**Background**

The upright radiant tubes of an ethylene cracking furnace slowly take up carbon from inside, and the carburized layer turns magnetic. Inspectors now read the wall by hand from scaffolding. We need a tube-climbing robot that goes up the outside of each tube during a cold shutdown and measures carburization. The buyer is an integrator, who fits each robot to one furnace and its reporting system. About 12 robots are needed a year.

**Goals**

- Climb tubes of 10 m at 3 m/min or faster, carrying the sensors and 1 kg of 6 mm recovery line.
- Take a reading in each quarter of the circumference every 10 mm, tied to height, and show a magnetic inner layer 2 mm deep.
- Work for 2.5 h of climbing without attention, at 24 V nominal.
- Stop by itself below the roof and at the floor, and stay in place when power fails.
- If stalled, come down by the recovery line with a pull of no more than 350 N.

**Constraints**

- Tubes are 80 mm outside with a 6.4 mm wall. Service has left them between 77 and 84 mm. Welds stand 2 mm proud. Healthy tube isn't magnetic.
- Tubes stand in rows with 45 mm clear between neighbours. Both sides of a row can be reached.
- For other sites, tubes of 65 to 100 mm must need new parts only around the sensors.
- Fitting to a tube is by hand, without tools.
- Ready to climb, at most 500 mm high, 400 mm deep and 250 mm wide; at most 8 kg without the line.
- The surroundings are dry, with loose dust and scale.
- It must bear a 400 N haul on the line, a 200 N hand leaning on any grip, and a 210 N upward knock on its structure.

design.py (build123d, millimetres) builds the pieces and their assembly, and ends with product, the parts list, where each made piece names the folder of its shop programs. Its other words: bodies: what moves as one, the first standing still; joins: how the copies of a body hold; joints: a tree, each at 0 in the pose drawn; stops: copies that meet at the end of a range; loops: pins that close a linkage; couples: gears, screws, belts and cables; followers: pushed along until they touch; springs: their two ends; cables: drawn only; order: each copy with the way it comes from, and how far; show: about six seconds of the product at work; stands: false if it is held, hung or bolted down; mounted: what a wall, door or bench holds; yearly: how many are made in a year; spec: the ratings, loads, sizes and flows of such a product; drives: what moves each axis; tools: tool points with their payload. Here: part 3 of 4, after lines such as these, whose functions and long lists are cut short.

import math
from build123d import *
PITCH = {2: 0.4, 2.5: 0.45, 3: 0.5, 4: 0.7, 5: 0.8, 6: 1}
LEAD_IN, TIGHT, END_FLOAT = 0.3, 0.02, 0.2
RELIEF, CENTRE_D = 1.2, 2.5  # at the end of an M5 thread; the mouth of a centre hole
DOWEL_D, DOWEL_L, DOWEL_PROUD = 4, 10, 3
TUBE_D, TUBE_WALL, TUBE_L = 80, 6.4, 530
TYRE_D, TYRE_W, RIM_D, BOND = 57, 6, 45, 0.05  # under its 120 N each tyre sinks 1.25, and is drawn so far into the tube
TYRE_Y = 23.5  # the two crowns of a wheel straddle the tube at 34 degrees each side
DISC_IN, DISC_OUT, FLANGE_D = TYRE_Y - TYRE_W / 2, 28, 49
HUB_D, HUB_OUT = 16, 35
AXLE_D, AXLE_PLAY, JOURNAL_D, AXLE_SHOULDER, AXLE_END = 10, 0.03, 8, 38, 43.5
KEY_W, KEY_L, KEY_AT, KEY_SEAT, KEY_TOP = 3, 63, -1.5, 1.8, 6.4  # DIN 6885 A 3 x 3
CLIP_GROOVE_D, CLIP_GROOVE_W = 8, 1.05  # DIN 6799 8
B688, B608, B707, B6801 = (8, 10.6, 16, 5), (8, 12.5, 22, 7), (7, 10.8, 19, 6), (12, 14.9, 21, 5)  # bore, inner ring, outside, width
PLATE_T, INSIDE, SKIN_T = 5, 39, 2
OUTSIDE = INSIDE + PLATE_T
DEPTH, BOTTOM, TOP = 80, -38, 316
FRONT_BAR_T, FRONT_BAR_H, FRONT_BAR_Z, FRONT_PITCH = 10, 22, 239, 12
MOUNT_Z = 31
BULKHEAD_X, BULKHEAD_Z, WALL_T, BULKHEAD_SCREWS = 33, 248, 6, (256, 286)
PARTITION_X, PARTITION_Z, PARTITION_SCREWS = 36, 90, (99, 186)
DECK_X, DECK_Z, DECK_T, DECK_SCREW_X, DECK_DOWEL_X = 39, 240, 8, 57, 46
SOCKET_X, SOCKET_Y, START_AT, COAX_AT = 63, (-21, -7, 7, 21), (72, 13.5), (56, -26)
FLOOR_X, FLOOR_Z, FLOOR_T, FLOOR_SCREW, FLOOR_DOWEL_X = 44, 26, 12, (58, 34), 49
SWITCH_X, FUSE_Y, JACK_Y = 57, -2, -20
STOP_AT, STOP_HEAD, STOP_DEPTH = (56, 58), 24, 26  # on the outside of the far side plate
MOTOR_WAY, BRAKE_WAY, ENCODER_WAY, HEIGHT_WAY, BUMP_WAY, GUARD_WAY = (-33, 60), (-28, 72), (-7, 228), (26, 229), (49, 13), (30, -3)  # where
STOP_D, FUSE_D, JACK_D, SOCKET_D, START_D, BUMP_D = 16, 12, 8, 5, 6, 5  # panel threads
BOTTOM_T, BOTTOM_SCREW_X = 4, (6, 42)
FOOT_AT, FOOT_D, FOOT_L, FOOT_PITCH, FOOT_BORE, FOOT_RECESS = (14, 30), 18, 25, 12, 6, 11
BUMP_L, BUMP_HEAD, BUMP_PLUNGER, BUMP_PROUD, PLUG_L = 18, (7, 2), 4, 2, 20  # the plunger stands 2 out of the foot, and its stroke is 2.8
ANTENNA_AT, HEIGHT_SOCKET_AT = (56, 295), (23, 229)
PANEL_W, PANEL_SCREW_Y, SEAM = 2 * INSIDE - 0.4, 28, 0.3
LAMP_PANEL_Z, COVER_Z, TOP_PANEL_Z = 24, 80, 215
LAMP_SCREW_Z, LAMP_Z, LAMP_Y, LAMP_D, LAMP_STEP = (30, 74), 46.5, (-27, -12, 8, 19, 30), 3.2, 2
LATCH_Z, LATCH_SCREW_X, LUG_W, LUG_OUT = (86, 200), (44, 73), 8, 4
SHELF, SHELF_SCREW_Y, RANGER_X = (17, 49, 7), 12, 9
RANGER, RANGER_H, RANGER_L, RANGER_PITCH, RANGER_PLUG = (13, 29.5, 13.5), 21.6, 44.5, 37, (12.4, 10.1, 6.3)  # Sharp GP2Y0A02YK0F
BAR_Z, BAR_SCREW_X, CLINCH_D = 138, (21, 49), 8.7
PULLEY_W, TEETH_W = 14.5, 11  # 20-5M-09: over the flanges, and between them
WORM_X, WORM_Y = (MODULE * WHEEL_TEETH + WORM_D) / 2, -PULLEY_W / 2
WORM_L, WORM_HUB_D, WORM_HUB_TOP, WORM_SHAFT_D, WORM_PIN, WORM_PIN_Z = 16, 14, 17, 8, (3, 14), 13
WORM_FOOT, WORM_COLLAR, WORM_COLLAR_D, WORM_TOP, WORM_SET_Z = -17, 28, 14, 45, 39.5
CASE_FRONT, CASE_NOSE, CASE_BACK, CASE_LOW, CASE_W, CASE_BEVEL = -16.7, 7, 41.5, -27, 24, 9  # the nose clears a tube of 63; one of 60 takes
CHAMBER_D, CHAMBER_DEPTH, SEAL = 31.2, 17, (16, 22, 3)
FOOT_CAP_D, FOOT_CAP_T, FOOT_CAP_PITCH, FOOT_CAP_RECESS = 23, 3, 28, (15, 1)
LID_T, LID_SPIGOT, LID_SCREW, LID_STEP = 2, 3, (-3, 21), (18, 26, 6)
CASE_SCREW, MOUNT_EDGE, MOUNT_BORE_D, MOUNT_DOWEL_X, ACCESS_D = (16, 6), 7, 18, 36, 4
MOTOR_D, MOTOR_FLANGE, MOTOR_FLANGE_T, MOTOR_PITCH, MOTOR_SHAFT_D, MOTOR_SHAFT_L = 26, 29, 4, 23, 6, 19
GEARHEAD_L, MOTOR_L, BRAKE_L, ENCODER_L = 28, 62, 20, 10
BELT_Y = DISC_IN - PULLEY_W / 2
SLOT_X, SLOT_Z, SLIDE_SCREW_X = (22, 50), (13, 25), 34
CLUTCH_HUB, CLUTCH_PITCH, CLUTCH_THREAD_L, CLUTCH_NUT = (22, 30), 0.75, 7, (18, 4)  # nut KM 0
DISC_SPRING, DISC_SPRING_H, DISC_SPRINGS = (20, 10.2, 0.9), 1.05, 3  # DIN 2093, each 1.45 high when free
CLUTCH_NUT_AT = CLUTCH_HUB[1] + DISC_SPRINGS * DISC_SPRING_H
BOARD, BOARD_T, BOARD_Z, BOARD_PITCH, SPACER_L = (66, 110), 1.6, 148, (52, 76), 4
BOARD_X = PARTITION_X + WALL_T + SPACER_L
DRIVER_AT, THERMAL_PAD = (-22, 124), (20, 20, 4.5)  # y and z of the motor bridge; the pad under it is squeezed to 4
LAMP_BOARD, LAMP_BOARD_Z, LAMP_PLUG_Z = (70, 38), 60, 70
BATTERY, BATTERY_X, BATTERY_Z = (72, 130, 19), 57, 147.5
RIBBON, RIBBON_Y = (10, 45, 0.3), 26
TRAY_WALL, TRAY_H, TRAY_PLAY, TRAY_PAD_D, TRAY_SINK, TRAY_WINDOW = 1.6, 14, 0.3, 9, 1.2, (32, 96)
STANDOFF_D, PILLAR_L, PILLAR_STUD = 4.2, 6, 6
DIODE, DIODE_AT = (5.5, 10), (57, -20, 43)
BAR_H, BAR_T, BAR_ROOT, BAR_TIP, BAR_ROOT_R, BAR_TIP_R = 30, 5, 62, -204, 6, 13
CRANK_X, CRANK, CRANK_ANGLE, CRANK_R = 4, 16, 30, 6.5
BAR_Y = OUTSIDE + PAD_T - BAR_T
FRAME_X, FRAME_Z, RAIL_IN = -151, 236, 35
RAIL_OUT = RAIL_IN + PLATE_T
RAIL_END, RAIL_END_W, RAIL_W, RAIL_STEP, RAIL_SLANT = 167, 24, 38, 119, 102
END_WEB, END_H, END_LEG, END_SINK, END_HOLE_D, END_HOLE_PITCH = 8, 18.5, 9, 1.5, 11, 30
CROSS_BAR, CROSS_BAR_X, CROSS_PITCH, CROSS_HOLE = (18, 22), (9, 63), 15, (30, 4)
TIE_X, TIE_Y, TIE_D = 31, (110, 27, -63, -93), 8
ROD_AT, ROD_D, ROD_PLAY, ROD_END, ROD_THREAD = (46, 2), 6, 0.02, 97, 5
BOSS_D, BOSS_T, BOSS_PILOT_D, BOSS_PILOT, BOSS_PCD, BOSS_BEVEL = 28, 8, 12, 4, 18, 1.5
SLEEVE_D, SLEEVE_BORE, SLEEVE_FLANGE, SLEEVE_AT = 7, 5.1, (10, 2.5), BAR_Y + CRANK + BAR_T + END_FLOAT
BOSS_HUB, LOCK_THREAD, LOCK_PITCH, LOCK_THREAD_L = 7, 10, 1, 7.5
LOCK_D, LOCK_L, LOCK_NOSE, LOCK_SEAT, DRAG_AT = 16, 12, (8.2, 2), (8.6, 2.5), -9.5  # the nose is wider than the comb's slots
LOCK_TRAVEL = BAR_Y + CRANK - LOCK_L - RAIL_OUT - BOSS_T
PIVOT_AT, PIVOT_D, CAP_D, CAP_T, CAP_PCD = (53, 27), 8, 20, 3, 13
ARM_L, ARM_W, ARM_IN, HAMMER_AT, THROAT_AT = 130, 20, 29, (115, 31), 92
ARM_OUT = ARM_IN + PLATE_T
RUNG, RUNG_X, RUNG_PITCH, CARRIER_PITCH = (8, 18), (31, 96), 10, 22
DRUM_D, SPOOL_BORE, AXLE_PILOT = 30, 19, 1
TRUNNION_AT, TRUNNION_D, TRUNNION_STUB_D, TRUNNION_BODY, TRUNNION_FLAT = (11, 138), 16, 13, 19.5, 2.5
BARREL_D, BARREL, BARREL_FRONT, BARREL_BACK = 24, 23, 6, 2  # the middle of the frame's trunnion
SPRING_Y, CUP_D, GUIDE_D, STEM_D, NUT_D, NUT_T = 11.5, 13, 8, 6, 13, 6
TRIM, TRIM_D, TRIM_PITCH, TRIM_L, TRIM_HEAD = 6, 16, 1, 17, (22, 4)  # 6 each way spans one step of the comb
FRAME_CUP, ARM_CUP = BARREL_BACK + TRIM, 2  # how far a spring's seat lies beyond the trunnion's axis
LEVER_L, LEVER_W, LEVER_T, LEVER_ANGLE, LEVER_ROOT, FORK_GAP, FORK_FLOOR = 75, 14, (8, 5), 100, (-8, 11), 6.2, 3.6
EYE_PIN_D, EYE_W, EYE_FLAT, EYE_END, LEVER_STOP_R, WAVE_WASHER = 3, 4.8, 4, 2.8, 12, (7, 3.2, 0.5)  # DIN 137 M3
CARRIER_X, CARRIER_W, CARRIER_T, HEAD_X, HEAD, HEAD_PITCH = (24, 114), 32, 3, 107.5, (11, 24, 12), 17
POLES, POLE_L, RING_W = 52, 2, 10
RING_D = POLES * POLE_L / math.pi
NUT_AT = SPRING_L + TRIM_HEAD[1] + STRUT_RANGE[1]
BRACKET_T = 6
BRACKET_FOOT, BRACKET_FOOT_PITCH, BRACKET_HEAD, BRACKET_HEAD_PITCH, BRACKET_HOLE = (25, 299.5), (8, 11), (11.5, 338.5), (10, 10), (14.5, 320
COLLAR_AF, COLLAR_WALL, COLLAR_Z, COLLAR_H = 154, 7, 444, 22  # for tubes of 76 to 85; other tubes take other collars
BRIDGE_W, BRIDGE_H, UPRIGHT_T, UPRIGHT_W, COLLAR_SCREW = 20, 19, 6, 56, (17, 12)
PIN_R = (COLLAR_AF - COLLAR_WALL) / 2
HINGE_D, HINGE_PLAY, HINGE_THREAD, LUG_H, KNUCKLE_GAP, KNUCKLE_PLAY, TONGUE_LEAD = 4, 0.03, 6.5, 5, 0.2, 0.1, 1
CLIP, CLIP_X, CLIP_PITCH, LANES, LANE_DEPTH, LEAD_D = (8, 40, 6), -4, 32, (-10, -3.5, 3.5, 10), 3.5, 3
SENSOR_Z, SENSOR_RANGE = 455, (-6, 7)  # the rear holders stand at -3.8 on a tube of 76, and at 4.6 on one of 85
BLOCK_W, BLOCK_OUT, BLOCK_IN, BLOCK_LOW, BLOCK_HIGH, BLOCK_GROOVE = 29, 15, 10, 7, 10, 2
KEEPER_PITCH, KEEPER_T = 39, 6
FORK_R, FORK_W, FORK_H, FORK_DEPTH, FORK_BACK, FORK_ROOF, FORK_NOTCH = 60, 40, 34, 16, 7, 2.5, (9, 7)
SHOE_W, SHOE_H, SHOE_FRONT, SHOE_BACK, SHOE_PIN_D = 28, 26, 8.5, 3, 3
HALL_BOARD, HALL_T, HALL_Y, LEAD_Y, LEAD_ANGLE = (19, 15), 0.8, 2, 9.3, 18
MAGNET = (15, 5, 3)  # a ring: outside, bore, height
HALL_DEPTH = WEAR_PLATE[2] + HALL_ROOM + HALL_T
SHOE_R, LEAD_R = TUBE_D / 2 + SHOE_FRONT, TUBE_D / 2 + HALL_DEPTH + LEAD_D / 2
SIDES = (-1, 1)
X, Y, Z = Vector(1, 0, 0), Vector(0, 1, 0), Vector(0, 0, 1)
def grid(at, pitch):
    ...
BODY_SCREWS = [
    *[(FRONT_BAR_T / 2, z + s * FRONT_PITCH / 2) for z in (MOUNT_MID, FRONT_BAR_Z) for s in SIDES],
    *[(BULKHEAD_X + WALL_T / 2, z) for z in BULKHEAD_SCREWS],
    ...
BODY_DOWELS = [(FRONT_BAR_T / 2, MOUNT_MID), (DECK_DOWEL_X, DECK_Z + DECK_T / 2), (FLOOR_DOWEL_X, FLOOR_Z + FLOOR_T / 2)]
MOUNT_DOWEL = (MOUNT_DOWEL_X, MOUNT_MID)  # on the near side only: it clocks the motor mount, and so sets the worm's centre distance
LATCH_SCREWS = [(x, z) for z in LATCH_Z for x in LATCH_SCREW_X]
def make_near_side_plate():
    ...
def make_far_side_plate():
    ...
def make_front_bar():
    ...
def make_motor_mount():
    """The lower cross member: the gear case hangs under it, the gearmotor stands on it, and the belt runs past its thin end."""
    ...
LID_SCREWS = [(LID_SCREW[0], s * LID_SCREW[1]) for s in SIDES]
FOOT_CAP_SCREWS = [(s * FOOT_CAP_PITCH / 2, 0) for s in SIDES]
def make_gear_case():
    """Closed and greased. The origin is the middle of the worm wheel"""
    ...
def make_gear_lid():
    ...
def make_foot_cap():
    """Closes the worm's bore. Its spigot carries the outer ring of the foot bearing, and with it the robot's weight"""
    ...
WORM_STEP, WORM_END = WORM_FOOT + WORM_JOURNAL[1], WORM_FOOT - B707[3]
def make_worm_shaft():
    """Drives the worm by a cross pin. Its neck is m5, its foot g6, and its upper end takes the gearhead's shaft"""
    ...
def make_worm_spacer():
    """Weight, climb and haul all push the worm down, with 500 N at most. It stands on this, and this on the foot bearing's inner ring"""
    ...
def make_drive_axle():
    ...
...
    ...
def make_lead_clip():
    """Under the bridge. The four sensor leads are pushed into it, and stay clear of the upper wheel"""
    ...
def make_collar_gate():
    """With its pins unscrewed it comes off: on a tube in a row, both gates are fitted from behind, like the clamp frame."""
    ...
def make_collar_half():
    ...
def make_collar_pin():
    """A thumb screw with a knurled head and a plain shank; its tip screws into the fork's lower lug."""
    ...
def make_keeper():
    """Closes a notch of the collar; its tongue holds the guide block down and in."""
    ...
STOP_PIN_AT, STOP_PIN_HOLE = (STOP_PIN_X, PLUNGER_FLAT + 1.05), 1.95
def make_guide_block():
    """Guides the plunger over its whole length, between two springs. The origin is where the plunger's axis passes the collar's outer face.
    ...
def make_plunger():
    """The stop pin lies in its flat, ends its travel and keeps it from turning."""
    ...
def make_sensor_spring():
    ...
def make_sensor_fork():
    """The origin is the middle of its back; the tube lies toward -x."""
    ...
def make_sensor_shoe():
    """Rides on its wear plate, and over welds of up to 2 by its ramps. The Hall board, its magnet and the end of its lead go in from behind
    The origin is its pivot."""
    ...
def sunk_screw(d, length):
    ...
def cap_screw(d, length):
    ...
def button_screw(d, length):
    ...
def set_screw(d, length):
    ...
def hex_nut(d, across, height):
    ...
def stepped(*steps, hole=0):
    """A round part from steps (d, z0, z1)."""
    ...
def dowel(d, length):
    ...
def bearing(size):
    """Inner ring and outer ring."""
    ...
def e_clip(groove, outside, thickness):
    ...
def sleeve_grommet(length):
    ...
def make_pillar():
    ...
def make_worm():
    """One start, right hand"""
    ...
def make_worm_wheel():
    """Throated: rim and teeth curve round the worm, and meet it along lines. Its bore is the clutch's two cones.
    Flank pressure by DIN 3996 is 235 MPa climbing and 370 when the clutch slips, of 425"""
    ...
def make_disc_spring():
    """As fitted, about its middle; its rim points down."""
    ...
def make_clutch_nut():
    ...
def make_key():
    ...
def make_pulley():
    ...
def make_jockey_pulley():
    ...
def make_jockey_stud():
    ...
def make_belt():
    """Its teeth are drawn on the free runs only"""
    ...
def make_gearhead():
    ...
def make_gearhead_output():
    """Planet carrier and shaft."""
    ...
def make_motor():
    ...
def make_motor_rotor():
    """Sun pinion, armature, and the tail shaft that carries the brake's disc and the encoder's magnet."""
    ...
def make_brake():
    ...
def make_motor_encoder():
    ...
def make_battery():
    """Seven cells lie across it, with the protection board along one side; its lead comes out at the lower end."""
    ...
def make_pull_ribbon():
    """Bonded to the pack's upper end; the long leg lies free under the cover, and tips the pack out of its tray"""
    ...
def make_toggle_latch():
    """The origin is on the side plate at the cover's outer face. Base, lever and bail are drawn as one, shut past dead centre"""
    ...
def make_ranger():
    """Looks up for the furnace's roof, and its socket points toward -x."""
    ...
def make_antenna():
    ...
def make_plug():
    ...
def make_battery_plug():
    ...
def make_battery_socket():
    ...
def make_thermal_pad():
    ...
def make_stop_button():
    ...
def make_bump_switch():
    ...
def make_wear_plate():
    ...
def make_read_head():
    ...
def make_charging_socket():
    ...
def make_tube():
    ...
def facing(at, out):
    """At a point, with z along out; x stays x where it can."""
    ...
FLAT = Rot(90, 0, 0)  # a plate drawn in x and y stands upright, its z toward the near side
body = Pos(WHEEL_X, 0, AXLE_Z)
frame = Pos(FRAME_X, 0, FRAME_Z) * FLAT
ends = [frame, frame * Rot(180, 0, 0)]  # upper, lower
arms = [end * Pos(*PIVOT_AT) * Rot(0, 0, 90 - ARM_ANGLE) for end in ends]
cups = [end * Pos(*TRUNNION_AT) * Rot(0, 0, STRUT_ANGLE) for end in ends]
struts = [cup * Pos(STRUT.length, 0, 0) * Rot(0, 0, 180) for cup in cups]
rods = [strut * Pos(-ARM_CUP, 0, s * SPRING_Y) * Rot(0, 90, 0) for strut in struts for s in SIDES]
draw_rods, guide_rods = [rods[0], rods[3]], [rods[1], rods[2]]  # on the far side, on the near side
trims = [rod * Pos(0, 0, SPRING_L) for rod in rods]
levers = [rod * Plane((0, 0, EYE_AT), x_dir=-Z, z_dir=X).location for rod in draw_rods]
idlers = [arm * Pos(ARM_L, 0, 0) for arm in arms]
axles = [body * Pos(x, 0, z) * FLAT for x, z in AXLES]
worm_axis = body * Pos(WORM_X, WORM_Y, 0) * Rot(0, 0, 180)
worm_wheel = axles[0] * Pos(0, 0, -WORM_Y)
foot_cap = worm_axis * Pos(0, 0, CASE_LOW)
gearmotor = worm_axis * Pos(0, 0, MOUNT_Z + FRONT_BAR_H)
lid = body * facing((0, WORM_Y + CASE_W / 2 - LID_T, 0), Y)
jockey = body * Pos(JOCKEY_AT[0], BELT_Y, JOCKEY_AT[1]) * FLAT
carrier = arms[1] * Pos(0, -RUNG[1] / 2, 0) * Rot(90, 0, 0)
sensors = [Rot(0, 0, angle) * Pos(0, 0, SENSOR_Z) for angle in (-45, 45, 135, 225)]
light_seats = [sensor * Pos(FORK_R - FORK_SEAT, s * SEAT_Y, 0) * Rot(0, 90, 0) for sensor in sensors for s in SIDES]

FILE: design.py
lead_clip = Pos(COLLAR_AF / 2 + CLIP_X, 0, COLLAR_Z - BRIDGE_H)
pins = [Pos(x, y, COLLAR_Z) for x, y in ((0, -PIN_R), (0, PIN_R), (-PIN_R, 0))]
RADIAL = Rot(0, 90, 0)


def beside(y, points, sides=SIDES):
    """On the drive body, so far from the middle on the near side and then on the far side, looking outward."""
    return [body * facing((x, s * y, z), Y * s) for s in sides for x, z in points]


def behind(x, points, out=X):
    return [body * facing((x, y, z), out) for y, z in points]


def above(z, points, out=Z):
    return [body * facing((x, y, z), out) for x, y in points]


def each_side(place, z, points=((0, 0),)):
    """So far each way along the z of a place, looking outward."""
    return [place * facing((x, y, -s * z), Z * -s) for s in SIDES for x, y in points]


locks = each_side(frame, BAR_Y + CRANK, [ROD_AT])
hubs = [(a, out) for a in axles for out in (Z, -Z)]  # near and far, of the lower axle and then of the upper

if __name__ == "__main__":
    front, back = DEPTH - SKIN_T, DEPTH
    screw_m3, panel_screw, short_screw, long_sunk = sunk_screw(3, 10), button_screw(2.5, 8), button_screw(2.5, 6), sunk_screw(2.5, 12)
    (inner_688, outer_688), (inner_608, outer_608), (inner_707, outer_707), (inner_6801, outer_6801) = map(bearing, (B688, B608, B707, B6801))
    tyre, disc, key, clip, pulley = make_tyre(), make_wheel_disc(), make_key(), e_clip(CLIP_GROOVE_D, 16, 1), make_pulley()
    cone, disc_spring = make_clutch_cone(), make_disc_spring()
    seal, spacer, shim = plain_tube(SEAL[1], SEAL[0], SEAL[2]), plain_tube(6, 3.2, SPACER_L), plain_tube(12, 8, 1)
    body_dowel, clinch, latch, pad = dowel(DOWEL_D, DOWEL_L), stepped((CLINCH_D, -0.9, 0), (11, 0, 4), hole=6), make_toggle_latch(), make_bar_pad()
    socket, plug = stepped((SOCKET_D, -DECK_T - 2, 4.5), (7.5, 0, 1.5)), make_plug()
    case_screw, motor_screw, tray_screw, keeper_screw = cap_screw(3, 25), cap_screw(3, 10), sunk_screw(3, 6), cap_screw(3, 8)
    standoff, pillar, grommet, long_grommet = plain_tube(STANDOFF_D, 3, WALL_T + SPACER_L), make_pillar(), sleeve_grommet(WALL_T), sleeve_grommet(FLOOR_T)
    slide_screw, washer, bar_screw, axle_screw, collar_screw = button_screw(5, 14), plain_tube(10, 5.3, 1), sunk_screw(6, 18), sunk_screw(5, 12), sunk_screw(3, 12)
    ranger_screw, clip_screw = button_screw(3, 8), button_screw(2.5, 12)
    long_screw, lamp_nut, cap_sunk, foot_sunk = button_screw(2.5, 10), hex_nut(2.5, 5, 2), sunk_screw(2.5, 6), sunk_screw(2.5, 10)
    end_block, cross_bar, tie_bar, rung, bush, cap = make_end_block(), make_cross_bar(), make_tie_bar(), make_arm_rung(), make_pivot_bush(), make_pivot_cap()
    left_arm, right_arm, spool, idler_axle, pivot_pin = make_left_arm_plate(), make_right_arm_plate(), make_idler_spool(), make_idler_axle(), dowel(PIVOT_D, 2 * RAIL_OUT)
    frame_trunnion, arm_trunnion, guide_rod, nut, spring = make_frame_trunnion(), make_arm_trunnion(), make_guide_rod(), make_adjuster_nut(), make_clamp_spring()
    draw_rod, cam_lever, lever_pin, wave_washer = make_draw_rod(), make_cam_lever(), dowel(EYE_PIN_D, LEVER_W), plain_tube(*WAVE_WASHER)
    trim_screw, spring_seat = make_trim_screw(), make_spring_seat()
    idler_disc, lock_collar, drag_screw, rod_sleeve = make_idler_disc(), make_lock_collar(), set_screw(3, 3), make_rod_sleeve()
    boss, rod_knob, boss_set, grub = make_rod_boss(), make_rod_knob(), set_screw(4, 8), set_screw(3, 4)
    gate, collar_pin, keeper, block = make_collar_gate(), make_collar_pin(), make_keeper(), make_guide_block()
    plunger, light_spring, fork, shoe, hall = make_plunger(), make_sensor_spring(), make_sensor_fork(), make_sensor_shoe(), make_hall_board()
    light_pipe = stepped((LAMP_D + 0.08, -SKIN_T - 2, 0), (LAMP_D + 0.6, 0, 0.5))
    stop_pin, shoe_pin, magnet, wear_plate = dowel(2, 12), dowel(SHOE_PIN_D, FORK_W), plain_tube(*MAGNET), make_wear_plate()
    sockets = above(DECK_Z + DECK_T, [(SOCKET_X, y) for y in SOCKET_Y]) + beside(OUTSIDE, [HEIGHT_SOCKET_AT], [1])
    tray = behind(BATTERY_X, [(0, BATTERY_Z)])[0]
    lamp_posts = [(s * PANEL_SCREW_Y, LAMP_SCREW_Z[1]) for s in SIDES]
    shelf = body * Pos(DEPTH, 0, TOP_PANEL_Z)
    back_plates = [end * Plane((SKIN_T, 0, 0), x_dir=Z, z_dir=-X).location for end in ends]
    bosses = each_side(frame, RAIL_OUT, [ROD_AT])
    hall_face = TUBE_D / 2 + HALL_DEPTH

    assembly = Compound(children=[
        Location() * make_tube(),  # Furnace tube-1
        body * Pos(0, -INSIDE, 0) * FLAT * make_near_side_plate(),  # Near side plate-1
        body * Pos(0, INSIDE, 0) * FLAT * make_far_side_plate(),  # Far side plate-1
        *[p * screw_m3 for p in beside(OUTSIDE, BODY_SCREWS)],  # Body screw
        *[p * Pos(0, 0, DOWEL_PROUD - DOWEL_L) * body_dowel for p in beside(INSIDE, BODY_DOWELS) + beside(INSIDE, [MOUNT_DOWEL], [-1])],  # Dowel
        body * Pos(FRONT_BAR_T / 2, 0, FRONT_BAR_Z) * make_front_bar(),  # Front bar-1
        body * Pos(0, 0, MOUNT_Z) * make_motor_mount(),  # Motor mount-1
        behind(BULKHEAD_X, [(0, BULKHEAD_Z)])[0] * make_bulkhead(),  # Bulkhead-1
        behind(PARTITION_X, [(0, 0)])[0] * make_partition(),  # Partition-1
        behind(FLOOR_X - SKIN_T, [(0, 0)])[0] * make_dust_plate(),  # Dust plate-1

        *[p * short_screw for p in behind(FLOOR_X, DUST_SCREWS)],  # Dust screw
        body * Pos(DECK_X, 0, DECK_Z) * make_deck(),  # Deck-1
        body * Pos(FLOOR_X, 0, FLOOR_Z) * make_switch_plate(),  # Switch plate-1
        body * Pos(0, 0, BOTTOM - BOTTOM_T) * make_bottom_plate(),  # Bottom plate-1
        *[p * long_screw for p in above(BOTTOM - BOTTOM_T, BOTTOM_SCREWS, -Z)],  # Bottom screw
        body * Pos(*FOOT_AT, BOTTOM - BOTTOM_T - FOOT_L) * make_foot(),  # Foot-1
        *[p * long_screw for p in above(BOTTOM, FOOT_SCREWS)],  # Foot screw
        behind(front, [(0, LAMP_PANEL_Z)])[0] * make_lamp_panel(),  # Lamp panel-1
        behind(front, [(0, COVER_Z)])[0] * make_battery_cover(),  # Battery cover-1
        behind(front, [(0, BATTERY_Z)], -X)[0] * make_battery_pad(),  # Battery pad-1
        behind(front, [(0, TOP_PANEL_Z)])[0] * make_top_panel(),  # Top panel-1
        *[p * panel_screw for p in behind(back, [(s * PANEL_SCREW_Y, z) for z in (LAMP_SCREW_Z[0], DECK_Z + DECK_T / 2) for s in SIDES])],  # Panel screw
        *[p * latch for p in beside(OUTSIDE, [(DEPTH, z) for z in LATCH_Z])],  # Toggle latch
        *[p * short_screw for p in beside(OUTSIDE + 1.2, LATCH_SCREWS)],  # Latch screw

        body * Pos(0, WORM_Y, 0) * make_gear_case(),  # Gear case-1
        lid * make_gear_lid(),  # Gear lid-1
        *[lid * Pos(x, y, LID_T) * panel_screw for x, y in LID_SCREWS],  # Lid screw
        *[p * seal for p in (lid * Pos(0, 0, LID_T - SEAL[2]), lid * Pos(0, 0, LID_T - CASE_W))],  # Shaft seal
        *[p * case_screw for p in above(MOUNT_Z + FRONT_BAR_H - 3.5, grid((WORM_X, WORM_Y), [2 * v for v in CASE_SCREW]))],  # Case screw
        worm_axis * make_worm_shaft(),  # Worm shaft-1
        worm_axis * make_worm(),  # Worm-1
        worm_axis * facing((-WORM_PIN[1] / 2, 0, WORM_PIN_Z), X) * dowel(*WORM_PIN),  # Worm pin-1
        worm_axis * facing((MOTOR_SHAFT_D / 2 - 0.5 + 4, 0, WORM_SET_Z), X) * grub,  # Worm set screw-1
        worm_axis * Pos(0, 0, WORM_FOOT) * make_worm_spacer(),  # Worm spacer-1
        worm_axis * Pos(0, 0, WORM_END) * inner_707,  # Foot bearing inner-1
        worm_axis * Pos(0, 0, WORM_END) * outer_707,  # Foot bearing outer-1
        foot_cap * make_foot_cap(),  # Foot cap-1
        *[foot_cap * facing((x, y, -FOOT_CAP_T), -Z) * screw_m3 for x, y in FOOT_CAP_SCREWS],  # Foot cap screw
        worm_axis * Pos(0, 0, WORM_COLLAR) * inner_6801,  # Neck bearing inner-1
        worm_axis * Pos(0, 0, WORM_COLLAR) * outer_6801,  # Neck bearing outer-1
        gearmotor * make_gearhead(),  # Gearhead-1
        gearmotor * make_gearhead_output(),  # Gearhead output-1
        gearmotor * Pos(0, 0, GEARHEAD_L) * make_motor(),  # Motor-1
        gearmotor * Pos(0, 0, GEARHEAD_L) * make_motor_rotor(),  # Motor rotor-1
        gearmotor * Pos(0, 0, GEARHEAD_L + MOTOR_L) * make_brake(),  # Brake-1
        gearmotor * Pos(0, 0, GEARHEAD_L + MOTOR_L + BRAKE_L) * make_motor_encoder(),  # Motor encoder-1
        *[gearmotor * Pos(x, y, MOTOR_FLANGE_T) * motor_screw for x, y in grid((0, 0), (MOTOR_PITCH, MOTOR_PITCH))],  # Motor screw
        worm_wheel * make_worm_wheel(),  # Worm wheel-1
        *[p * cone for p in each_side(worm_wheel, 0)],  # Clutch cone
        axles[0] * make_clutch_axle(),  # Clutch axle-1
        axles[0] * Pos(0, 0, DISC_IN) * make_clutch_disc(),  # Clutch disc-1
        *[axles[0] * Pos(0, 0, CLUTCH_HUB[1] + (k + 0.5) * DISC_SPRING_H) * Rot(180 * k, 0, 0) * disc_spring for k in range(DISC_SPRINGS)],  # Disc spring
        axles[0] * Pos(0, 0, CLUTCH_NUT_AT) * make_clutch_nut(),  # Clutch nut-1
        axles[1] * make_drive_axle(),  # Drive axle-1
        axles[1] * Pos(0, 0, END_FLOAT / 2 - BELT_Y - WORM_Y) * make_axle_sleeve(),  # Axle sleeve-1
        *[a * Pos(AXLE_D / 2 - KEY_SEAT, 0, KEY_AT) * key for a in axles],  # Key
        *[a * facing(out * DISC_IN, out) * disc for a, out in hubs[1:]],  # Wheel disc
        *[p * tyre for a in axles + idlers for p in each_side(a, TYRE_Y)],  # Tyre
        *[a * facing(out * HUB_OUT, out) * clip for a, out in hubs[1:]],  # Circlip
        *[p * inner_688 for a in axles for p in each_side(a, AXLE_SHOULDER)],  # Axle bearing inner
        *[p * outer_688 for a in axles for p in each_side(a, AXLE_SHOULDER)],  # Axle bearing outer
        *[a * Pos(0, 0, -BELT_Y) * pulley for a in axles],  # Pulley
        axles[0] * Pos(0, 0, -BELT_Y) * make_belt(),  # Belt-1
        jockey * make_jockey_pulley(),  # Jockey pulley-1
        jockey * make_jockey_stud(),  # Jockey stud-1
        jockey * Pos(0, 0, BELT_Y - INSIDE) * make_tensioner_slide(),  # Tensioner slide-1
        *[p * washer for p in beside(OUTSIDE, [(SLIDE_SCREW_X, z) for z in SLOT_Z], [1])],  # Slide washer
        *[p * slide_screw for p in beside(OUTSIDE + 1, [(SLIDE_SCREW_X, z) for z in SLOT_Z], [1])],  # Slide screw

        behind(BOARD_X, [(0, BOARD_Z)])[0] * make_controller_board(),  # Controller board-1
        behind(PARTITION_X + WALL_T, [DRIVER_AT])[0] * make_thermal_pad(),  # Thermal pad-1
        *[p * standoff for p in behind(PARTITION_X, BOARD_POSTS)],  # Standoff
        *[p * pillar for p in behind(BOARD_X + BOARD_T, BOARD_POSTS)],  # Pillar
        tray * make_battery_tray(),  # Battery tray-1
        *[p * tray_screw for p in behind(BATTERY_X - TRAY_SINK, BOARD_POSTS)],  # Tray screw
        tray * make_battery(),  # Battery-1
        tray * Pos(RIBBON_Y, 0, 0) * Rot(0, 0, 180) * make_pull_ribbon(),  # Pull ribbon-1
        tray * Pos(PLUG_IN_TRAY) * make_battery_plug(),  # Battery plug-1
        tray * Pos(PLUG_IN_TRAY) * make_battery_socket(),  # Battery socket-1
        body * Pos(DIODE_AT) * stepped((DIODE[0], 0, DIODE[1])),  # Charging diode-1
        *[p * spacer for p in behind(front - SPACER_L, lamp_posts)],  # Spacer
        body * Plane((front - SPACER_L, 0, LAMP_BOARD_Z), x_dir=-Y, z_dir=-X).location * make_lamp_board(),  # Lamp board-1
        *[p * light_pipe for p in behind(back, [(y, LAMP_Z) for y in LAMP_Y])],  # Light pipe
        *[p * long_screw for p in behind(back, lamp_posts)],  # Lamp screw
        *[p * lamp_nut for p in behind(front - SPACER_L - BOARD_T, lamp_posts, -X)],  # Lamp nut
        beside(OUTSIDE, [STOP_AT], [1])[0] * make_stop_button(),  # Stop button-1
        above(FLOOR_Z, [(SWITCH_X, FUSE_Y)], -Z)[0] * stepped((10, -26, -13), (FUSE_D, -13, 0), (15, 0, 2), (11, 2, 8)),  # Fuse holder-1
        above(FLOOR_Z, [(SWITCH_X, JACK_Y)], -Z)[0] * make_charging_socket(),  # Charging socket-1
        above(BOTTOM - BOTTOM_T - FOOT_L + BUMP_SEAT, [FOOT_AT], -Z)[0] * make_bump_switch(),  # Bump switch-1
        above(DECK_Z + DECK_T, [START_AT])[0] * stepped((START_D, -DECK_T - 3, 0), (8, 0, 2), (6.5, 2, 18)),  # Start button-1
        *[p * grommet for p in behind(PARTITION_X + WALL_T, [ENCODER_WAY, HEIGHT_WAY]) + behind(FLOOR_X, [MOTOR_WAY, BRAKE_WAY, GUARD_WAY]) + above(BOTTOM, [FOOT_AT])],  # Grommet
        *[p * long_grommet for p in above(DECK_Z + DECK_T, [COAX_AT]) + above(FLOOR_Z + FLOOR_T, [BUMP_WAY])],  # Long grommet
        *[p * socket for p in sockets],  # Socket
        *[p * Pos(0, 0, 1.5) * plug for p in sockets],  # Plug
        beside(OUTSIDE, [ANTENNA_AT], [-1])[0] * make_antenna(),  # Antenna-1
        shelf * make_ranger_shelf(),  # Ranger shelf-1
        *[p * panel_screw for p in behind(front, [(s * SHELF_SCREW_Y, TOP_PANEL_Z + SHELF[2] / 2) for s in SIDES], -X)],  # Shelf screw
        shelf * Pos(RANGER_X, 0, SHELF[2]) * make_ranger(),  # Ranger-1
        *[shelf * Pos(RANGER_X, s * RANGER_PITCH / 2, SHELF[2] + 1.5) * ranger_screw for s in SIDES],  # Ranger screw

        *[p * pad for p in beside(OUTSIDE, [(0, BAR_Z)])],  # Bar pad
        body * Pos(0, -BAR_Y, BAR_Z) * FLAT * make_near_side_bar(),  # Near side bar-1
        body * Pos(0, BAR_Y, BAR_Z) * FLAT * make_far_side_bar(),  # Far side bar-1
        *[p * bar_screw for p in beside(BAR_Y + BAR_T, [(x, BAR_Z) for x in BAR_SCREW_X])],  # Bar screw
        *[p * Rot(180, 0, 0) * clinch for p in beside(INSIDE, [(x, BAR_Z) for x in BAR_SCREW_X])],  # Clinch nut

        frame * Pos(0, 0, RAIL_IN) * make_near_rail(),  # Near rail-1
        frame * Pos(0, 0, -RAIL_IN) * make_far_rail(),  # Far rail-1
        *[p * screw_m3 for p in each_side(frame, RAIL_OUT, RAIL_SCREWS)],  # Rail screw
        *[end * Pos(0, RAIL_END - END_SINK, 0) * Rot(-90, 0, 0) * end_block for end in ends],  # End block
        *[frame * Pos(x, 0, 0) * cross_bar for x in CROSS_BAR_X],  # Cross bar
        *[frame * Pos(TIE_X, y, 0) * tie_bar for y in TIE_Y],  # Tie bar
        back_plates[0] * make_upper_back_plate(),  # Upper back plate-1
        back_plates[1] * make_lower_back_plate(),  # Lower back plate-1
        *[p * Pos(x, y, SKIN_T) * panel_screw for p in back_plates for x, y in BACK_SCREWS],  # Back screw
        *[p * boss for p in bosses],  # Rod boss
        *[p * long_sunk for p in each_side(frame, RAIL_OUT + BOSS_T, BOSS_SCREWS)],  # Boss screw
        *[p * facing(((ROD_PLAY - ROD_D) / 2 - 8, 0, BOSS_T / 2), -X) * boss_set for p in bosses],  # Boss set screw
        frame * Pos(*ROD_AT) * make_cross_rod(),  # Cross rod-1
        *[p * lock_collar for p in locks],  # Lock collar
        *[p * facing((-LOCK_D / 2, 0, DRAG_AT), -X) * drag_screw for p in locks],  # Drag screw
        *[p * rod_sleeve for p in each_side(frame, SLEEVE_AT, [ROD_AT])],  # Rod sleeve
        *[p * rod_knob for p in each_side(frame, ROD_END, [ROD_AT])],  # Rod knob
        *[arm * Pos(0, 0, -RAIL_OUT) * pivot_pin for arm in arms],  # Pivot pin
        *[p * cap for p in each_side(frame, RAIL_OUT, PIVOTS)],  # Pivot cap
        *[p * cap_sunk for p in each_side(frame, RAIL_OUT + CAP_T, CAP_SCREWS)],  # Cap screw
        *[arm * Pos(0, 0, ARM_IN) * left_arm for arm in arms],  # Left arm plate
        *[arm * Pos(0, 0, -ARM_IN) * right_arm for arm in arms],  # Right arm plate
        *[arm * Pos(x, 0, 0) * Rot(0, 0, turn) * rung for arm, turn in zip(arms, (180, 0)) for x in RUNG_X],  # Arm rung
        *[p * screw_m3 for arm in arms for p in each_side(arm, ARM_OUT, RUNG_SCREWS)],  # Rung screw
        *[p * bush for arm in arms for p in each_side(arm, ARM_IN, [(0, 0), HAMMER_AT])],  # Pivot bush
        *[p * Rot(180, 0, 0) * spool for p in idlers],  # Idler spool
        *[p * idler_disc for p in idlers],  # Idler disc
        *[p * idler_axle for p in idlers],  # Idler axle
        *[p * inner_608 for a in idlers for p in each_side(a, DISC_OUT - B608[3])],  # Idler bearing inner
        *[p * outer_608 for a in idlers for p in each_side(a, DISC_OUT - B608[3])],  # Idler bearing outer
        *[p * shim for a in idlers for p in each_side(a, DISC_OUT)],  # Shim
        *[p * axle_screw for a in idlers for p in each_side(a, ARM_OUT)],  # Axle screw
        *[p * frame_trunnion for p in cups],  # Frame trunnion
        *[p * trim_screw for p in trims],  # Trim screw
        *[p * spring_seat for p in trims],  # Spring seat
        *[p * arm_trunnion for p in struts],  # Arm trunnion
        *[p * guide_rod for p in guide_rods],  # Guide rod
        *[p * draw_rod for p in draw_rods],  # Draw rod
        *[p * spring for p in rods],  # Clamp spring
        *[p * Pos(0, 0, NUT_AT) * Rot(0, 0, 90) * nut for p in guide_rods],  # Adjuster nut
        *[p * facing((0, STEM_D / 2 + 4, NUT_AT + NUT_T / 2), Y) * grub for p in guide_rods],  # Nut set screw
        *[p * cam_lever for p in levers],  # Cam lever
        *[p * Pos(0, 0, -LEVER_W / 2) * lever_pin for p in levers],  # Lever pin
        *[p * Pos(LEVER_STOP - Z * LEVER_W / 2) * lever_pin for p in levers],  # Lever stop
        *[p * wave_washer for lever in levers for p in each_side(lever, EYE_W / 2)],  # Wave washer
        carrier * make_encoder_carrier(),  # Encoder carrier-1
        *[carrier * Pos(x, y, CARRIER_T) * panel_screw for x, y in CARRIER_SCREWS + HEAD_SCREWS],  # Carrier screw
        carrier * Pos(HEAD_X, 0, 0) * make_read_head(),  # Read head-1
        idlers[1] * Pos(0, 0, -RING_W / 2) * plain_tube(RING_D, DRUM_D + BOND, RING_W),  # Encoder ring-1

        body * Pos(BRACKET_FOOT[0], -OUTSIDE, BRACKET_FOOT[1]) * FLAT * make_near_bracket(),  # Near bracket-1
        body * Pos(BRACKET_FOOT[0], OUTSIDE, BRACKET_FOOT[1]) * FLAT * make_far_bracket(),  # Far bracket-1
        *[p * foot_sunk for p in beside(OUTSIDE + BRACKET_T, grid(BRACKET_FOOT, BRACKET_FOOT_PITCH))],  # Bracket screw
        *[p * long_sunk for p in beside(OUTSIDE + BRACKET_T, grid(BRACKET_HEAD, BRACKET_HEAD_PITCH))],  # Bridge screw
        Pos(COLLAR_AF / 2, 0, COLLAR_Z) * make_bridge(),  # Bridge-1
        lead_clip * make_lead_clip(),  # Lead clip-1
        *[lead_clip * facing((0, s * CLIP_PITCH / 2, -CLIP[2]), -Z) * clip_screw for s in SIDES],  # Clip screw
        *[facing((COLLAR_AF / 2 + UPRIGHT_T, s * COLLAR_SCREW[0], COLLAR_Z + COLLAR_SCREW[1]), X) * collar_screw for s in SIDES],  # Collar screw
        Pos(0, 0, COLLAR_Z) * Rot(0, 0, -90) * make_collar_half(),  # Collar half-1
        *[Pos(0, 0, COLLAR_Z) * Rot(0, 0, angle) * gate for angle in (90, 180)],  # Collar gate
        *[p * collar_pin for p in pins],  # Collar pin
        *[s * Pos(PIN_R, 0, COLLAR_Z + COLLAR_H - SENSOR_Z) * keeper for s in sensors],  # Keeper
        *[s * Pos(PIN_R, k * KEEPER_PITCH / 2, COLLAR_Z + COLLAR_H + KEEPER_T - 3 - SENSOR_Z) * keeper_screw for s in sensors for k in SIDES],  # Keeper screw
        *[s * Pos(COLLAR_AF / 2, 0, 0) * block for s in sensors],  # Guide block
        *[s * Pos(COLLAR_AF / 2 + STOP_PIN_AT[0], STOP_PIN_AT[1], -BLOCK_LOW) * stop_pin for s in sensors],  # Stop pin
        *[s * Pos(FORK_R, 0, 0) * RADIAL * plunger for s in sensors],  # Plunger
        *[p * light_spring for p in light_seats],  # Sensor spring
        *[s * Pos(FORK_R, 0, 0) * fork for s in sensors],  # Sensor fork
        *[s * Pos(SHOE_R, FORK_W / 2, 0) * FLAT * shoe_pin for s in sensors],  # Shoe pin
        *[s * Pos(SHOE_R, 0, 0) * shoe for s in sensors],  # Sensor shoe
        *[s * facing((TUBE_D / 2, 0, 0), X) * wear_plate for s in sensors],  # Wear plate
        *[s * Pos(hall_face, 0, 0) * RADIAL * magnet for s in sensors],  # Bias magnet
        *[s * Plane((hall_face, HALL_Y, 0), x_dir=-Y, z_dir=-X).location * hall for s in sensors],  # Hall board
    ])


# ================================================================ the product
def made(name, material, finish):
    return {name: {"folder": name.lower().replace(" ", "_"), "material": material, "finish": finish}}


def all_made(material, finish, *names):
    return {k: v for name in names for k, v in made(name, material, finish).items()}


def standard(spec, *names, finish="stainless steel"):
    return {name: {"bought": spec, "finish": finish} for name in names}


def thread(d, pitch, z0, z1, male=True, at=(0, 0)):
    return {"male": male, "d": d, "pitch": pitch, "from": [*at, z0], "to": [*at, z1]}


GEARMOTOR = "DC motor 24 V 30 W 4000 rpm with planetary gearbox 7:1, spring-applied brake 24 V 4 W and magnetic encoder"
FOOT_BEARING = "angular-contact ball bearing 707 A, 7 x 19 x 6"  # C0 1 kN; at 30 degrees it bears 3 kN of thrust
JOCKEY = "idler pulley HTD 5M, 14 teeth, on ball bearings with M5 stud"
pieces = {
    "Furnace tube": {"bought": "radiant tube 80 x 6.4, 25Cr-35Ni", "material": "stainless steel 304", "finish": "#6b6e6c paint"},
    **all_made("aluminium 6061-T6", "anodised aluminium", "Near side plate", "Far side plate", "Front bar", "Motor mount", "Bulkhead", "Partition", "Deck", "Switch plate",
               "Gear case", "Gear lid", "Foot cap", "Axle sleeve", "Wheel disc", "Clutch disc", "Tensioner slide", "Ranger shelf", "Bar pad", "Near rail", "Far rail", "End block", "Cross bar",
               "Left arm plate", "Right arm plate", "Arm rung", "Idler spool", "Idler disc", "Rod boss", "Pivot cap", "Near bracket", "Far bracket", "Bridge", "Collar half", "Collar gate",
               "Keeper", "Sensor fork", "Foot", "Cam lever"),
    **all_made("aluminium 6061-T6", "black paint", "Tie bar", "Rod knob"),
    **all_made("aluminium 5052-H32", "anodised aluminium", "Bottom plate", "Dust plate", "Lamp panel", "Battery cover", "Top panel", "Upper back plate", "Lower back plate", "Encoder carrier"),
    **all_made("stainless steel 304", "stainless steel", "Near side bar", "Far side bar"),
    **all_made("stainless steel 303", "stainless steel", "Drive axle", "Clutch axle", "Worm spacer", "Idler axle", "Frame trunnion", "Arm trunnion", "Plunger", "Lock collar", "Rod sleeve"),
    **all_made("stainless steel 303", "blackened steel", "Collar pin"),
    **all_made("stainless steel 420", "stainless steel", "Cross rod", "Guide rod", "Draw rod", "Clutch cone"),
    **all_made("alloy steel 42CrMo4", "steel", "Worm shaft"),
    **all_made("phosphor bronze", "tin", "Pivot bush"),
    **all_made("phosphor bronze", "bronze", "Spring seat"),
    **all_made("brass C360", "brass", "Adjuster nut", "Trim screw"),
    **all_made("spring steel", "steel", "Clamp spring"),
    **all_made("stainless steel 304", "stainless steel", "Sensor spring"),
    **all_made("acetal (POM)", "#1f201a plastic", "Guide block"),
    **all_made("PA12", "black plastic", "Battery tray", "Sensor shoe", "Lead clip"),
    **all_made("rubber NBR", "black rubber", "Tyre"),
    **all_made("foam", "black foam", "Battery pad"),
    **all_made("FR4", "green plastic", "Controller board", "Lamp board", "Hall board"),
    **standard("ISO10642 M3x10", "Body screw", "Rail screw", "Rung screw", "Foot cap screw", finish="blackened steel"),
    **standard("ISO10642 M3x12", "Collar screw", finish="blackened steel"),
    **standard("ISO10642 M3x6", "Tray screw"),
    **standard("ISO10642 M2.5x6", "Cap screw"),
    **standard("ISO10642 M2.5x10", "Bracket screw"),
    **standard("ISO10642 M2.5x12", "Boss screw", "Bridge screw"),
    **standard("ISO10642 M5x12", "Axle screw"),
    **standard("ISO10642 M6x18", "Bar screw"),
    **standard("ISO7380 M2.5x6", "Latch screw", "Dust screw"),
    **standard("ISO7380 M2.5x8", "Panel screw", "Lid screw", "Shelf screw", "Back screw", "Carrier screw"),
    **standard("ISO7380 M2.5x10", "Lamp screw", "Bottom screw", "Foot screw"),
    **standard("ISO7380 M2.5x12", "Clip screw"),
    **standard("ISO7380 M3x8", "Ranger screw"),
    **standard("ISO7380 M5x14", "Slide screw"),
    **standard("ISO4762 M3x8", "Keeper screw", finish="blackened steel"),
    **standard("ISO4762 M3x10", "Motor screw"),
    **standard("ISO4762 M3x25", "Case screw"),
    **standard("ISO4026 M3x4", "Worm set screw", "Nut set screw"),
    **standard("ISO4026 M4x8", "Boss set screw"),
    **standard("ISO4032 M2.5", "Lamp nut"),
    **standard("ISO7089 M5", "Slide washer"),
    **standard("CLINCH M6", "Clinch nut"),
    **standard("STANDOFF M3x10", "Standoff"),
    **standard("DIN6799 8", "Circlip"),
    **standard("DIN137 M3", "Wave washer"),
    **standard("ISO2338 4x10", "Dowel"),
    **standard("ISO2338 8x80", "Pivot pin"),
    **standard("ISO2338 3x40", "Shoe pin"),
    **standard("BEARING 688", "Axle bearing inner", "Axle bearing outer"),
    **standard("BEARING 608", "Idler bearing inner", "Idler bearing outer"),
    **standard("BEARING 6801", "Neck bearing inner", "Neck bearing outer"),
    **standard("JACK 5.5x2.1", "Charging socket"),
    "Foot bearing inner": {"bought": FOOT_BEARING, "finish": "steel", "grams": 2.5},
    "Foot bearing outer": {"bought": FOOT_BEARING, "finish": "steel", "grams": 5},
    "Disc spring": {"bought": "disc spring DIN 2093 20 x 10.2 x 0.9, 1.45 high, 1000 N at 1.05", "material": "spring steel", "finish": "blackened steel"},
    "Clutch nut": {"bought": "slotted round nut KM 0, M10 x 0.75", "material": "stainless steel 304", "finish": "stainless steel", "threads": [thread(AXLE_D, CLUTCH_PITCH, 0, CLUTCH_NUT[1], False)]},
    **{name: {"bought": "grooved pin ISO 8740 3 x 14", "material": "stainless steel 303", "finish": "stainless steel"} for name in ("Worm pin", "Lever stop")},
    "Lever pin": {"bought": "centre-grooved pin ISO 8742 3 x 14", "material": "stainless steel 303", "finish": "stainless steel"},
    "Stop pin": {"bought": "grooved pin ISO 8740 2 x 12", "material": "stainless steel 303", "finish": "stainless steel"},
    # The ring's field has its crest where the tube's skin is mirrored, so 0.2 of magnetic skin (permeability 1.5) reads 0.1 mT, and the inner 2 of the wall 1.9 mT: 28 mV.
    # It leaves 30 mT at the Hall element, which reads to 88 and makes up for the magnet's -0.12 % a kelvin.
    "Bias magnet": {"bought": "ring magnet NdFeB N35, 15 x 5 x 3, magnetised along its axis", "finish": "nickel", "grams": 3.5},
    "Wear plate": {"bought": "alumina tile 26 x 14 x 0.6", "finish": "white plastic", "grams": 0.8},

    "Worm": {"bought": "worm, module 1, one start, pitch diameter 14, hub 14, bore 8, case-hardened and ground", "material": "case-hardening steel 16MnCr5", "finish": "steel"},
    "Worm wheel": {"bought": "worm wheel, module 1, 28 teeth, throated, CuSn12, without hub, bored to two cones of 15 degrees", "material": "phosphor bronze", "finish": "bronze"},
    "Drag screw": {"bought": "set screw M3 x 3 with nylon tip", "material": "stainless steel 304", "finish": "stainless steel", "threads": [thread(3, 0.5, 0, -3)]},
    "Pillar": {"bought": "hexagon spacer M3 x 6, male and female", "material": "brass C360", "finish": "nickel", "threads": [thread(3, 0.5, 0, -PILLAR_STUD), thread(3, 0.5, PILLAR_L, 1.5, False)]},
    "Key": {"bought": "parallel key DIN 6885 A 3 x 3 x 63", "material": "steel C45", "finish": "steel"},
    "Shim": {"bought": "shim ring DIN 988 8 x 12 x 1", "material": "stainless steel 304", "finish": "stainless steel"},
    "Grommet": {"bought": "rubber sleeve grommet 3.1 x 5 x 6", "material": "rubber EPDM", "finish": "black rubber"},
    "Long grommet": {"bought": "rubber sleeve grommet 3.1 x 5 x 12", "material": "rubber EPDM", "finish": "black rubber"},
    "Light pipe": {"bought": "press-in panel light pipe 3.2 x 4, ribbed", "material": "PC", "finish": "clear"},
    "Spacer": {"bought": "nylon spacer 3.2 x 6 x 4", "material": "PA6", "finish": "white plastic"},
    "Shaft seal": {"bought": "radial shaft seal G 16 x 22 x 3, NBR", "material": "rubber NBR", "finish": "black rubber"},
    "Pulley": {"bought": "timing pulley HTD 20-5M-09, 14.5 over its flanges, without hub, bore 10 with keyway", "material": "aluminium 6061-T6", "finish": "aluminium"},
    "Belt": {"bought": "timing belt HTD 670-5M-9", "material": "rubber CR", "finish": "black rubber", "grams": 22},
    "Jockey pulley": {"bought": JOCKEY, "finish": "aluminium", "grams": 12},
    "Jockey stud": {"bought": JOCKEY, "finish": "steel", "grams": 7, "threads": [thread(5, 0.8, -TEETH_W / 2, -TEETH_W / 2 - 8)]},
    "Gearhead": {"bought": GEARMOTOR, "finish": "steel", "grams": 85},
    "Gearhead output": {"bought": GEARMOTOR, "finish": "steel", "grams": 25},
    "Motor": {"bought": GEARMOTOR, "finish": "black paint", "grams": 140},
    "Motor rotor": {"bought": GEARMOTOR, "finish": "copper", "grams": 50},
    "Brake": {"bought": GEARMOTOR, "finish": "zinc steel", "grams": 70},
    "Motor encoder": {"bought": GEARMOTOR, "finish": "black plastic", "grams": 10},
    "Battery": {"bought": "lithium-ion pack 7S1P 18650, 24 V 3.5 Ah, with protection board, thermistor and flying lead", "finish": "#27509c plastic", "grams": 375},
    "Battery plug": {"bought": "keyed connector XT30, female, 15 A", "finish": "yellow plastic", "grams": 1},
    "Battery socket": {"bought": "keyed connector XT30, male, 15 A", "finish": "yellow plastic", "grams": 1},
    "Thermal pad": {"bought": "self-adhesive thermal gap pad 20 x 20 x 4.5, 3 W/m K", "material": "silicone", "finish": "grey rubber", "grams": 5},
    "Pull ribbon": {"bought": "self-adhesive polyester pull tab, 10 wide", "finish": "#c0281e plastic", "grams": 0.2, "flexible": True},
    "Charging diode": {"bought": "Schottky diode SB540, 40 V 5 A, in a shrink sleeve", "finish": "black plastic", "grams": 1.5},
    "Toggle latch": {"bought": "small toggle latch (draw clip) with wire bail", "material": "stainless steel 304", "finish": "stainless steel", "grams": 12},
    "Stop button": {"bought": "latching stop button 16 mm with mushroom head 24, break contact 30 V 5 A", "finish": "#c0281e plastic", "grams": 15, "threads": [thread(STOP_D, 1, 0, -14)]},
    "Fuse holder": {"bought": "panel fuse holder 5 x 20 with fuse T 2.5 A", "finish": "black plastic", "grams": 7, "threads": [thread(FUSE_D, 1, 0, -13)]},
    "Bump switch": {"bought": "plunger limit switch M5 with hexagon head, stroke 2.8, 24 V 20 mA", "finish": "stainless steel", "grams": 3, "threads": [thread(BUMP_D, 0.5, 0, -BUMP_L)]},
    "Start button": {"bought": "push button M6, 30 V 0.1 A, with a long sealed cap", "finish": "white plastic", "grams": 4, "threads": [thread(START_D, 0.75, 0, -DECK_T - 3)]},
    "Socket": {"bought": "keyed panel socket M5, 4 poles", "finish": "nickel", "grams": 3, "threads": [thread(SOCKET_D, 0.5, 0, -DECK_T - 2), thread(SOCKET_D, 0.5, 4.5, 1.5)]},
    "Plug": {"bought": "keyed cable plug M5, 4 poles", "finish": "black plastic", "grams": 2, "threads": [thread(SOCKET_D, 0.5, 0, 3.2, False)]},
    "Antenna": {"bought": "stub antenna 2.4 GHz, right-angled, with U.FL lead", "finish": "white plastic", "grams": 5, "threads": [thread(SOCKET_D, 0.5, 0, -PLATE_T - 3)]},
    "Ranger": {"bought": "infrared distance sensor GP2Y0A02YK0F, 20 to 150 cm, 5 V 33 mA", "finish": "#1f201a plastic", "grams": 6},
    "Read head": {"bought": "magnetic encoder read head, 3.3 V, quadrature", "finish": "#e3cdbf plastic", "grams": 9, "threads": [thread(2.5, 0.45, 0, -7, False, (0, s * HEAD_PITCH / 2)) for s in SIDES]},
    "Encoder ring": {"bought": "magnetised encoder ring 30 x 33.1 x 10, 52 poles of 2 mm", "finish": "#7d8078 plastic", "grams": 8},
}
pieces["Worm shaft"]["threads"] = [thread(3, 0.5, 0, 0, False) | {"from": [B6801[0] / 2, 0, WORM_SET_Z], "to": [MOTOR_SHAFT_D / 2, 0, WORM_SET_Z]}]
pieces["Guide rod"]["threads"] = [thread(5, 0.8, -GUIDE_TIP, -RELIEF), thread(STEM_D, 1, GUIDE_END, GUIDE_END - GUIDE_THREAD)]
pieces["Adjuster nut"]["threads"] = [thread(STEM_D, 1, 0, NUT_T, False)]
pieces["Draw rod"]["threads"] = [thread(5, 0.8, -GUIDE_TIP, -RELIEF)]
pieces["Trim screw"]["threads"] = [thread(TRIM_D, TRIM_PITCH, -TRIM_L, -TRIM_RELIEF)]
pieces["Frame trunnion"]["threads"] = [{"male": False, "d": TRIM_D, "pitch": TRIM_PITCH, "from": [BARREL_FRONT, 0, s * SPRING_Y], "to": [-BARREL_BACK, 0, s * SPRING_Y]} for s in SIDES]
pieces["Clutch axle"]["threads"] = [thread(AXLE_D, CLUTCH_PITCH, AXLE_SHOULDER, AXLE_SHOULDER - CLUTCH_THREAD_L)]
pieces["Rod boss"]["threads"] = [thread(LOCK_THREAD, LOCK_PITCH, BOSS_T + BOSS_HUB, BOSS_T + 1.5 * LOCK_PITCH)]
pieces["Lock collar"]["threads"] = [thread(LOCK_THREAD, LOCK_PITCH, -LOCK_L, LOCK_THREAD_L - LOCK_L, False)]
pieces["Collar pin"]["threads"] = [thread(HINGE_D, PITCH[HINGE_D], 0, HINGE_THREAD)]
pieces["Collar half"]["threads"] = pieces["Collar gate"]["threads"] = [thread(HINGE_D, PITCH[HINGE_D], LUG_H, 0, False, (PIN_R, 0))]
pieces["Arm trunnion"]["threads"] = [{"male": False, "d": 5, "pitch": 0.8, "from": [-ARM_CUP, 0, s * SPRING_Y], "to": [-TRUNNION_D / 2, 0, s * SPRING_Y]} for s in SIDES]
pieces["Cross rod"]["threads"] = [thread(5, 0.8, s * (ROD_END + ROD_THREAD), s * (ROD_END - RELIEF)) for s in SIDES]
pieces["Rod knob"]["threads"] = [thread(5, 0.8, 0, ROD_THREAD + RELIEF, False)]


def of(name, *numbers):
    return [f"{name}-{n}" for n in numbers]


def run(name, first, last):
    return of(name, *range(first, last + 1))


def ones(*names):
    return [f"{name}-1" for name in names]


def pair(name, k):
    """The two copies that belong to the k-th wheel or arm."""
    return of(name, 2 * k - 1, 2 * k)


def four(name, k):
    return run(name, 4 * k - 3, 4 * k)


def spot(place, *at):
    return [round(v, 3) for v in (place * Pos(*at)).position]


def way(place, direction):
    return [round(v, 5) for v in (place * Pos(direction)).position - place.position]


ARMS, WHEELS, FOUR = {1: "upper", 2: "lower"}, {1: "lower", 2: "upper"}, range(1, 5)
TRIMS = {1: "upper far trim", 2: "upper near trim", 3: "lower near trim", 4: "lower far trim"}
bodies = {
    "tube": ones("Furnace tube"),
    "drive body": [
        *ones("Near side plate", "Far side plate", "Front bar", "Motor mount", "Bulkhead", "Partition", "Dust plate", "Deck", "Switch plate", "Bottom plate", "Lamp panel", "Battery cover",
              "Battery pad", "Top panel", "Gear case", "Gear lid", "Foot cap", "Foot bearing outer", "Neck bearing outer", "Gearhead", "Motor", "Brake", "Motor encoder", "Belt", "Jockey stud",
              "Tensioner slide", "Controller board", "Thermal pad", "Battery tray", "Battery", "Pull ribbon", "Battery plug", "Battery socket", "Lamp board", "Stop button", "Fuse holder", "Charging socket",
              "Bump switch", "Foot", "Charging diode", "Start button", "Antenna", "Ranger shelf", "Ranger", "Near side bar", "Far side bar", "Near bracket", "Far bracket", "Bridge", "Lead clip", "Collar half", "Collar pin"),
        *[c for name, count in {
            "Body screw": 20, "Dowel": 7, "Bottom screw": 4, "Panel screw": 4, "Toggle latch": 4, "Latch screw": 8, "Lid screw": 2, "Shaft seal": 2, "Case screw": 4, "Motor screw": 4,
            "Axle bearing outer": 4, "Slide washer": 2, "Slide screw": 2, "Spacer": 2, "Tray screw": 4, "Light pipe": 5, "Lamp screw": 2, "Lamp nut": 2, "Socket": 5, "Plug": 5, "Shelf screw": 2,
            "Ranger screw": 2, "Bar pad": 2, "Bar screw": 4, "Clinch nut": 4, "Bracket screw": 8, "Bridge screw": 8, "Collar screw": 2, "Clip screw": 2,
            "Dust screw": 2, "Foot screw": 2, "Foot cap screw": 2, "Grommet": 6, "Long grommet": 2, "Standoff": 4, "Pillar": 4}.items() for c in run(name, 1, count)],
    ],
    "worm": ones("Worm shaft", "Worm", "Worm pin", "Worm set screw", "Worm spacer", "Foot bearing inner", "Neck bearing inner", "Gearhead output"),
    "rotor": ones("Motor rotor"),
    "jockey": ones("Jockey pulley"),
    "clamp frame": [
        *ones("Near rail", "Far rail", "Upper back plate", "Lower back plate", "Cross rod"),
        *[c for name, count in {"Rail screw": 32, "End block": 2, "Cross bar": 2, "Tie bar": 4, "Back screw": 8, "Rod boss": 2, "Boss screw": 8, "Boss set screw": 2, "Rod sleeve": 2, "Rod knob": 2,
                                "Pivot pin": 2, "Pivot cap": 4, "Cap screw": 16}.items() for c in run(name, 1, count)],
    ],
    "lower wheel": [*ones("Clutch axle", "Clutch disc", "Clutch nut", "Worm wheel", "Wheel disc", "Circlip"), *pair("Clutch cone", 1), *run("Disc spring", 1, DISC_SPRINGS)],
    "upper wheel": [*ones("Drive axle", "Axle sleeve"), *of("Wheel disc", 2, 3), *of("Circlip", 2, 3)],
    "near lock": ["Lock collar-1", "Drag screw-1"],
    "far lock": ["Lock collar-2", "Drag screw-2"],
    "far gate": ["Collar gate-1", "Collar pin-2"],
    "near gate": ["Collar gate-2"],
    "lock pin": ["Collar pin-3"],
}
for k, name in WHEELS.items():
    bodies[f"{name} wheel"] += [*of("Key", k), *of("Pulley", k), *pair("Tyre", k), *pair("Axle bearing inner", k)]
for k, name in ARMS.items():
    bodies[f"{name} arm"] = [*of("Left arm plate", k), *of("Right arm plate", k), *pair("Arm rung", k), *run("Rung screw", 8 * k - 7, 8 * k), *four("Pivot bush", k),
                             *of("Idler axle", k), *pair("Idler bearing inner", k), *pair("Shim", k), *pair("Axle screw", k)]
    bodies[f"{name} idler"] = [*of("Idler spool", k), *of("Idler disc", k), *pair("Idler bearing outer", k), *pair("Tyre", k + 2)]
    bodies[f"{name} spring seat"] = [*of("Frame trunnion", k), *pair("Clamp spring", k)]
    bodies[f"{name} strut"] = [f"{piece}-{k}" for piece in ("Arm trunnion", "Guide rod", "Adjuster nut", "Nut set screw", "Draw rod", "Lever pin")] + pair("Wave washer", k)
    bodies[f"{name} lever"] = [*of("Cam lever", k), *of("Lever stop", k)]
for k, name in TRIMS.items():
    bodies[name] = [*of("Trim screw", k), *of("Spring seat", k)]
bodies["lower arm"] += [*ones("Encoder carrier", "Read head"), *run("Carrier screw", 1, 6)]
bodies["lower idler"] += ones("Encoder ring")
SENSOR_ON = {1: "drive body", 2: "drive body", 3: "far gate", 4: "near gate"}
for k in FOUR:
    bodies[SENSOR_ON[k]] += [*of("Keeper", k), *pair("Keeper screw", k), *of("Guide block", k), *of("Stop pin", k), *pair("Sensor spring", k)]
    bodies[f"holder {k}"] = [*of("Plunger", k), *of("Sensor fork", k), *of("Shoe pin", k)]
    bodies[f"shoe {k}"] = [*of("Sensor shoe", k), *of("Wear plate", k), *of("Bias magnet", k), *of("Hall board", k)]

IDLER_HALVES = [f"{piece}-{k}" for k in ARMS for piece in ("Idler disc", "Idler spool")]
DISCS, AXLE_OF = ["Clutch disc-1", *run("Wheel disc", 1, 3)], {1: "Clutch axle-1", 2: "Drive axle-1"}
# Every screw but the drag and trim screws goes in with medium threadlocker, as do the clutch's nut, the knobs, the bump switch and the short ends of guide and draw rods.
# The gear lid and the foot cap have liquid gasket. Worm, clutch, trunnions, rods and cams are greased.
joins = [
    *[[f"Dowel-{k + 1}", host, "press"] for k, host in enumerate(ones("Motor mount", "Deck", "Switch plate") * 2 + ones("Motor mount"))],
    *[[f"Clinch nut-{k}", "Near side plate-1" if k < 3 else "Far side plate-1", "press"] for k in FOUR],
    *[[f"Axle bearing inner-{k}", AXLE_OF[(k + 1) // 2], "press"] for k in FOUR],
    *[[f"Standoff-{k}", "Partition-1", "press"] for k in FOUR],
    *[[f"Idler disc-{k}", f"Idler spool-{k}", "press"] for k in ARMS],
    *[[f"Idler bearing outer-{k}", half, "press"] for k, half in zip(FOUR, IDLER_HALVES)],
    *[[f"Tyre-{k}", disc, "glue"] for k, disc in zip(FOUR, DISCS)],
    *[[f"Spring seat-{k}", f"Trim screw-{k}", "press"] for k in FOUR],
    *[j for k in ARMS for j in ([f"Lever pin-{k}", f"Draw rod-{k}", "press"], [f"Lever stop-{k}", f"Cam lever-{k}", "press"])],
    *[[f"Tyre-{k + 4}", half, "glue"] for k, half in zip(FOUR, IDLER_HALVES)],
    *[[bush, f"{hand} arm plate-{k}", "press"] for k in ARMS for hand, bush in zip(("Left", "Left", "Right", "Right"), four("Pivot bush", k))],
    *[j for k in FOUR for j in ([f"Plunger-{k}", f"Sensor fork-{k}", "press"], [f"Shoe pin-{k}", f"Sensor fork-{k}", "press"], [f"Stop pin-{k}", f"Guide block-{k}", "press"],
                                [f"Wear plate-{k}", f"Sensor shoe-{k}", "glue"], [f"Bias magnet-{k}", f"Hall board-{k}", "glue"], [f"Hall board-{k}", f"Sensor shoe-{k}", "glue"])],
    *[[copy, "Worm shaft-1", "press"] for copy in ones("Neck bearing inner", "Worm pin")],
    *[[pipe, "Lamp panel-1", "press"] for pipe in run("Light pipe", 1, 5)],
    *[[copy, host, "press"] for copy, host in zip(run("Grommet", 1, 6) + run("Long grommet", 1, 2), ones(*2 * ["Partition"], *3 * ["Dust plate"], "Bottom plate", "Deck", "Switch plate"))],
    ["Shaft seal-1", "Gear lid-1", "press"],
    ["Shaft seal-2", "Gear case-1", "press"],
    ["Battery pad-1", "Battery cover-1", "glue"],
    ["Thermal pad-1", "Partition-1", "glue"],
    ["Pull ribbon-1", "Battery-1", "glue"],
    ["Encoder ring-1", "Idler spool-2", "glue"],
]


def hinge(name, on, place, axis, limits=None, **more):
    return {"name": name, "type": "hinge", "on": on, "moves": name, "at": spot(place, 0, 0, 0), "axis": list(axis), **({"range": list(limits)} if limits else {}), **more}


def slide(name, on, place, axis, limits, **more):
    return hinge(name, on, place, axis, limits, **more) | {"type": "slide"}


def screw(name, on, place, axis, pitch, limits, **more):
    return hinge(name, on, place, axis, limits, **more) | {"type": "screw", "pitch": pitch}


HOOK_WAY, HOOK_TRAVEL, GATE_SWING = Vector(COMB_WAY.X, 0, COMB_WAY.Y), 26, 90
CAM_TAKES_UP = 25  # degrees before the cam reaches the trim screw
PIN_LIFT, PIN_OUT = [round(360 * lift / PITCH[HINGE_D]) for lift in (COLLAR_H - LUG_H + 0.5, COLLAR_H)]
UNLOCKED = dict.fromkeys(("near lock", "far lock"), -360 * LOCK_TRAVEL / LOCK_PITCH)
OFF_TUBE = 1000  # degrees of the wheels, and 484 of climb
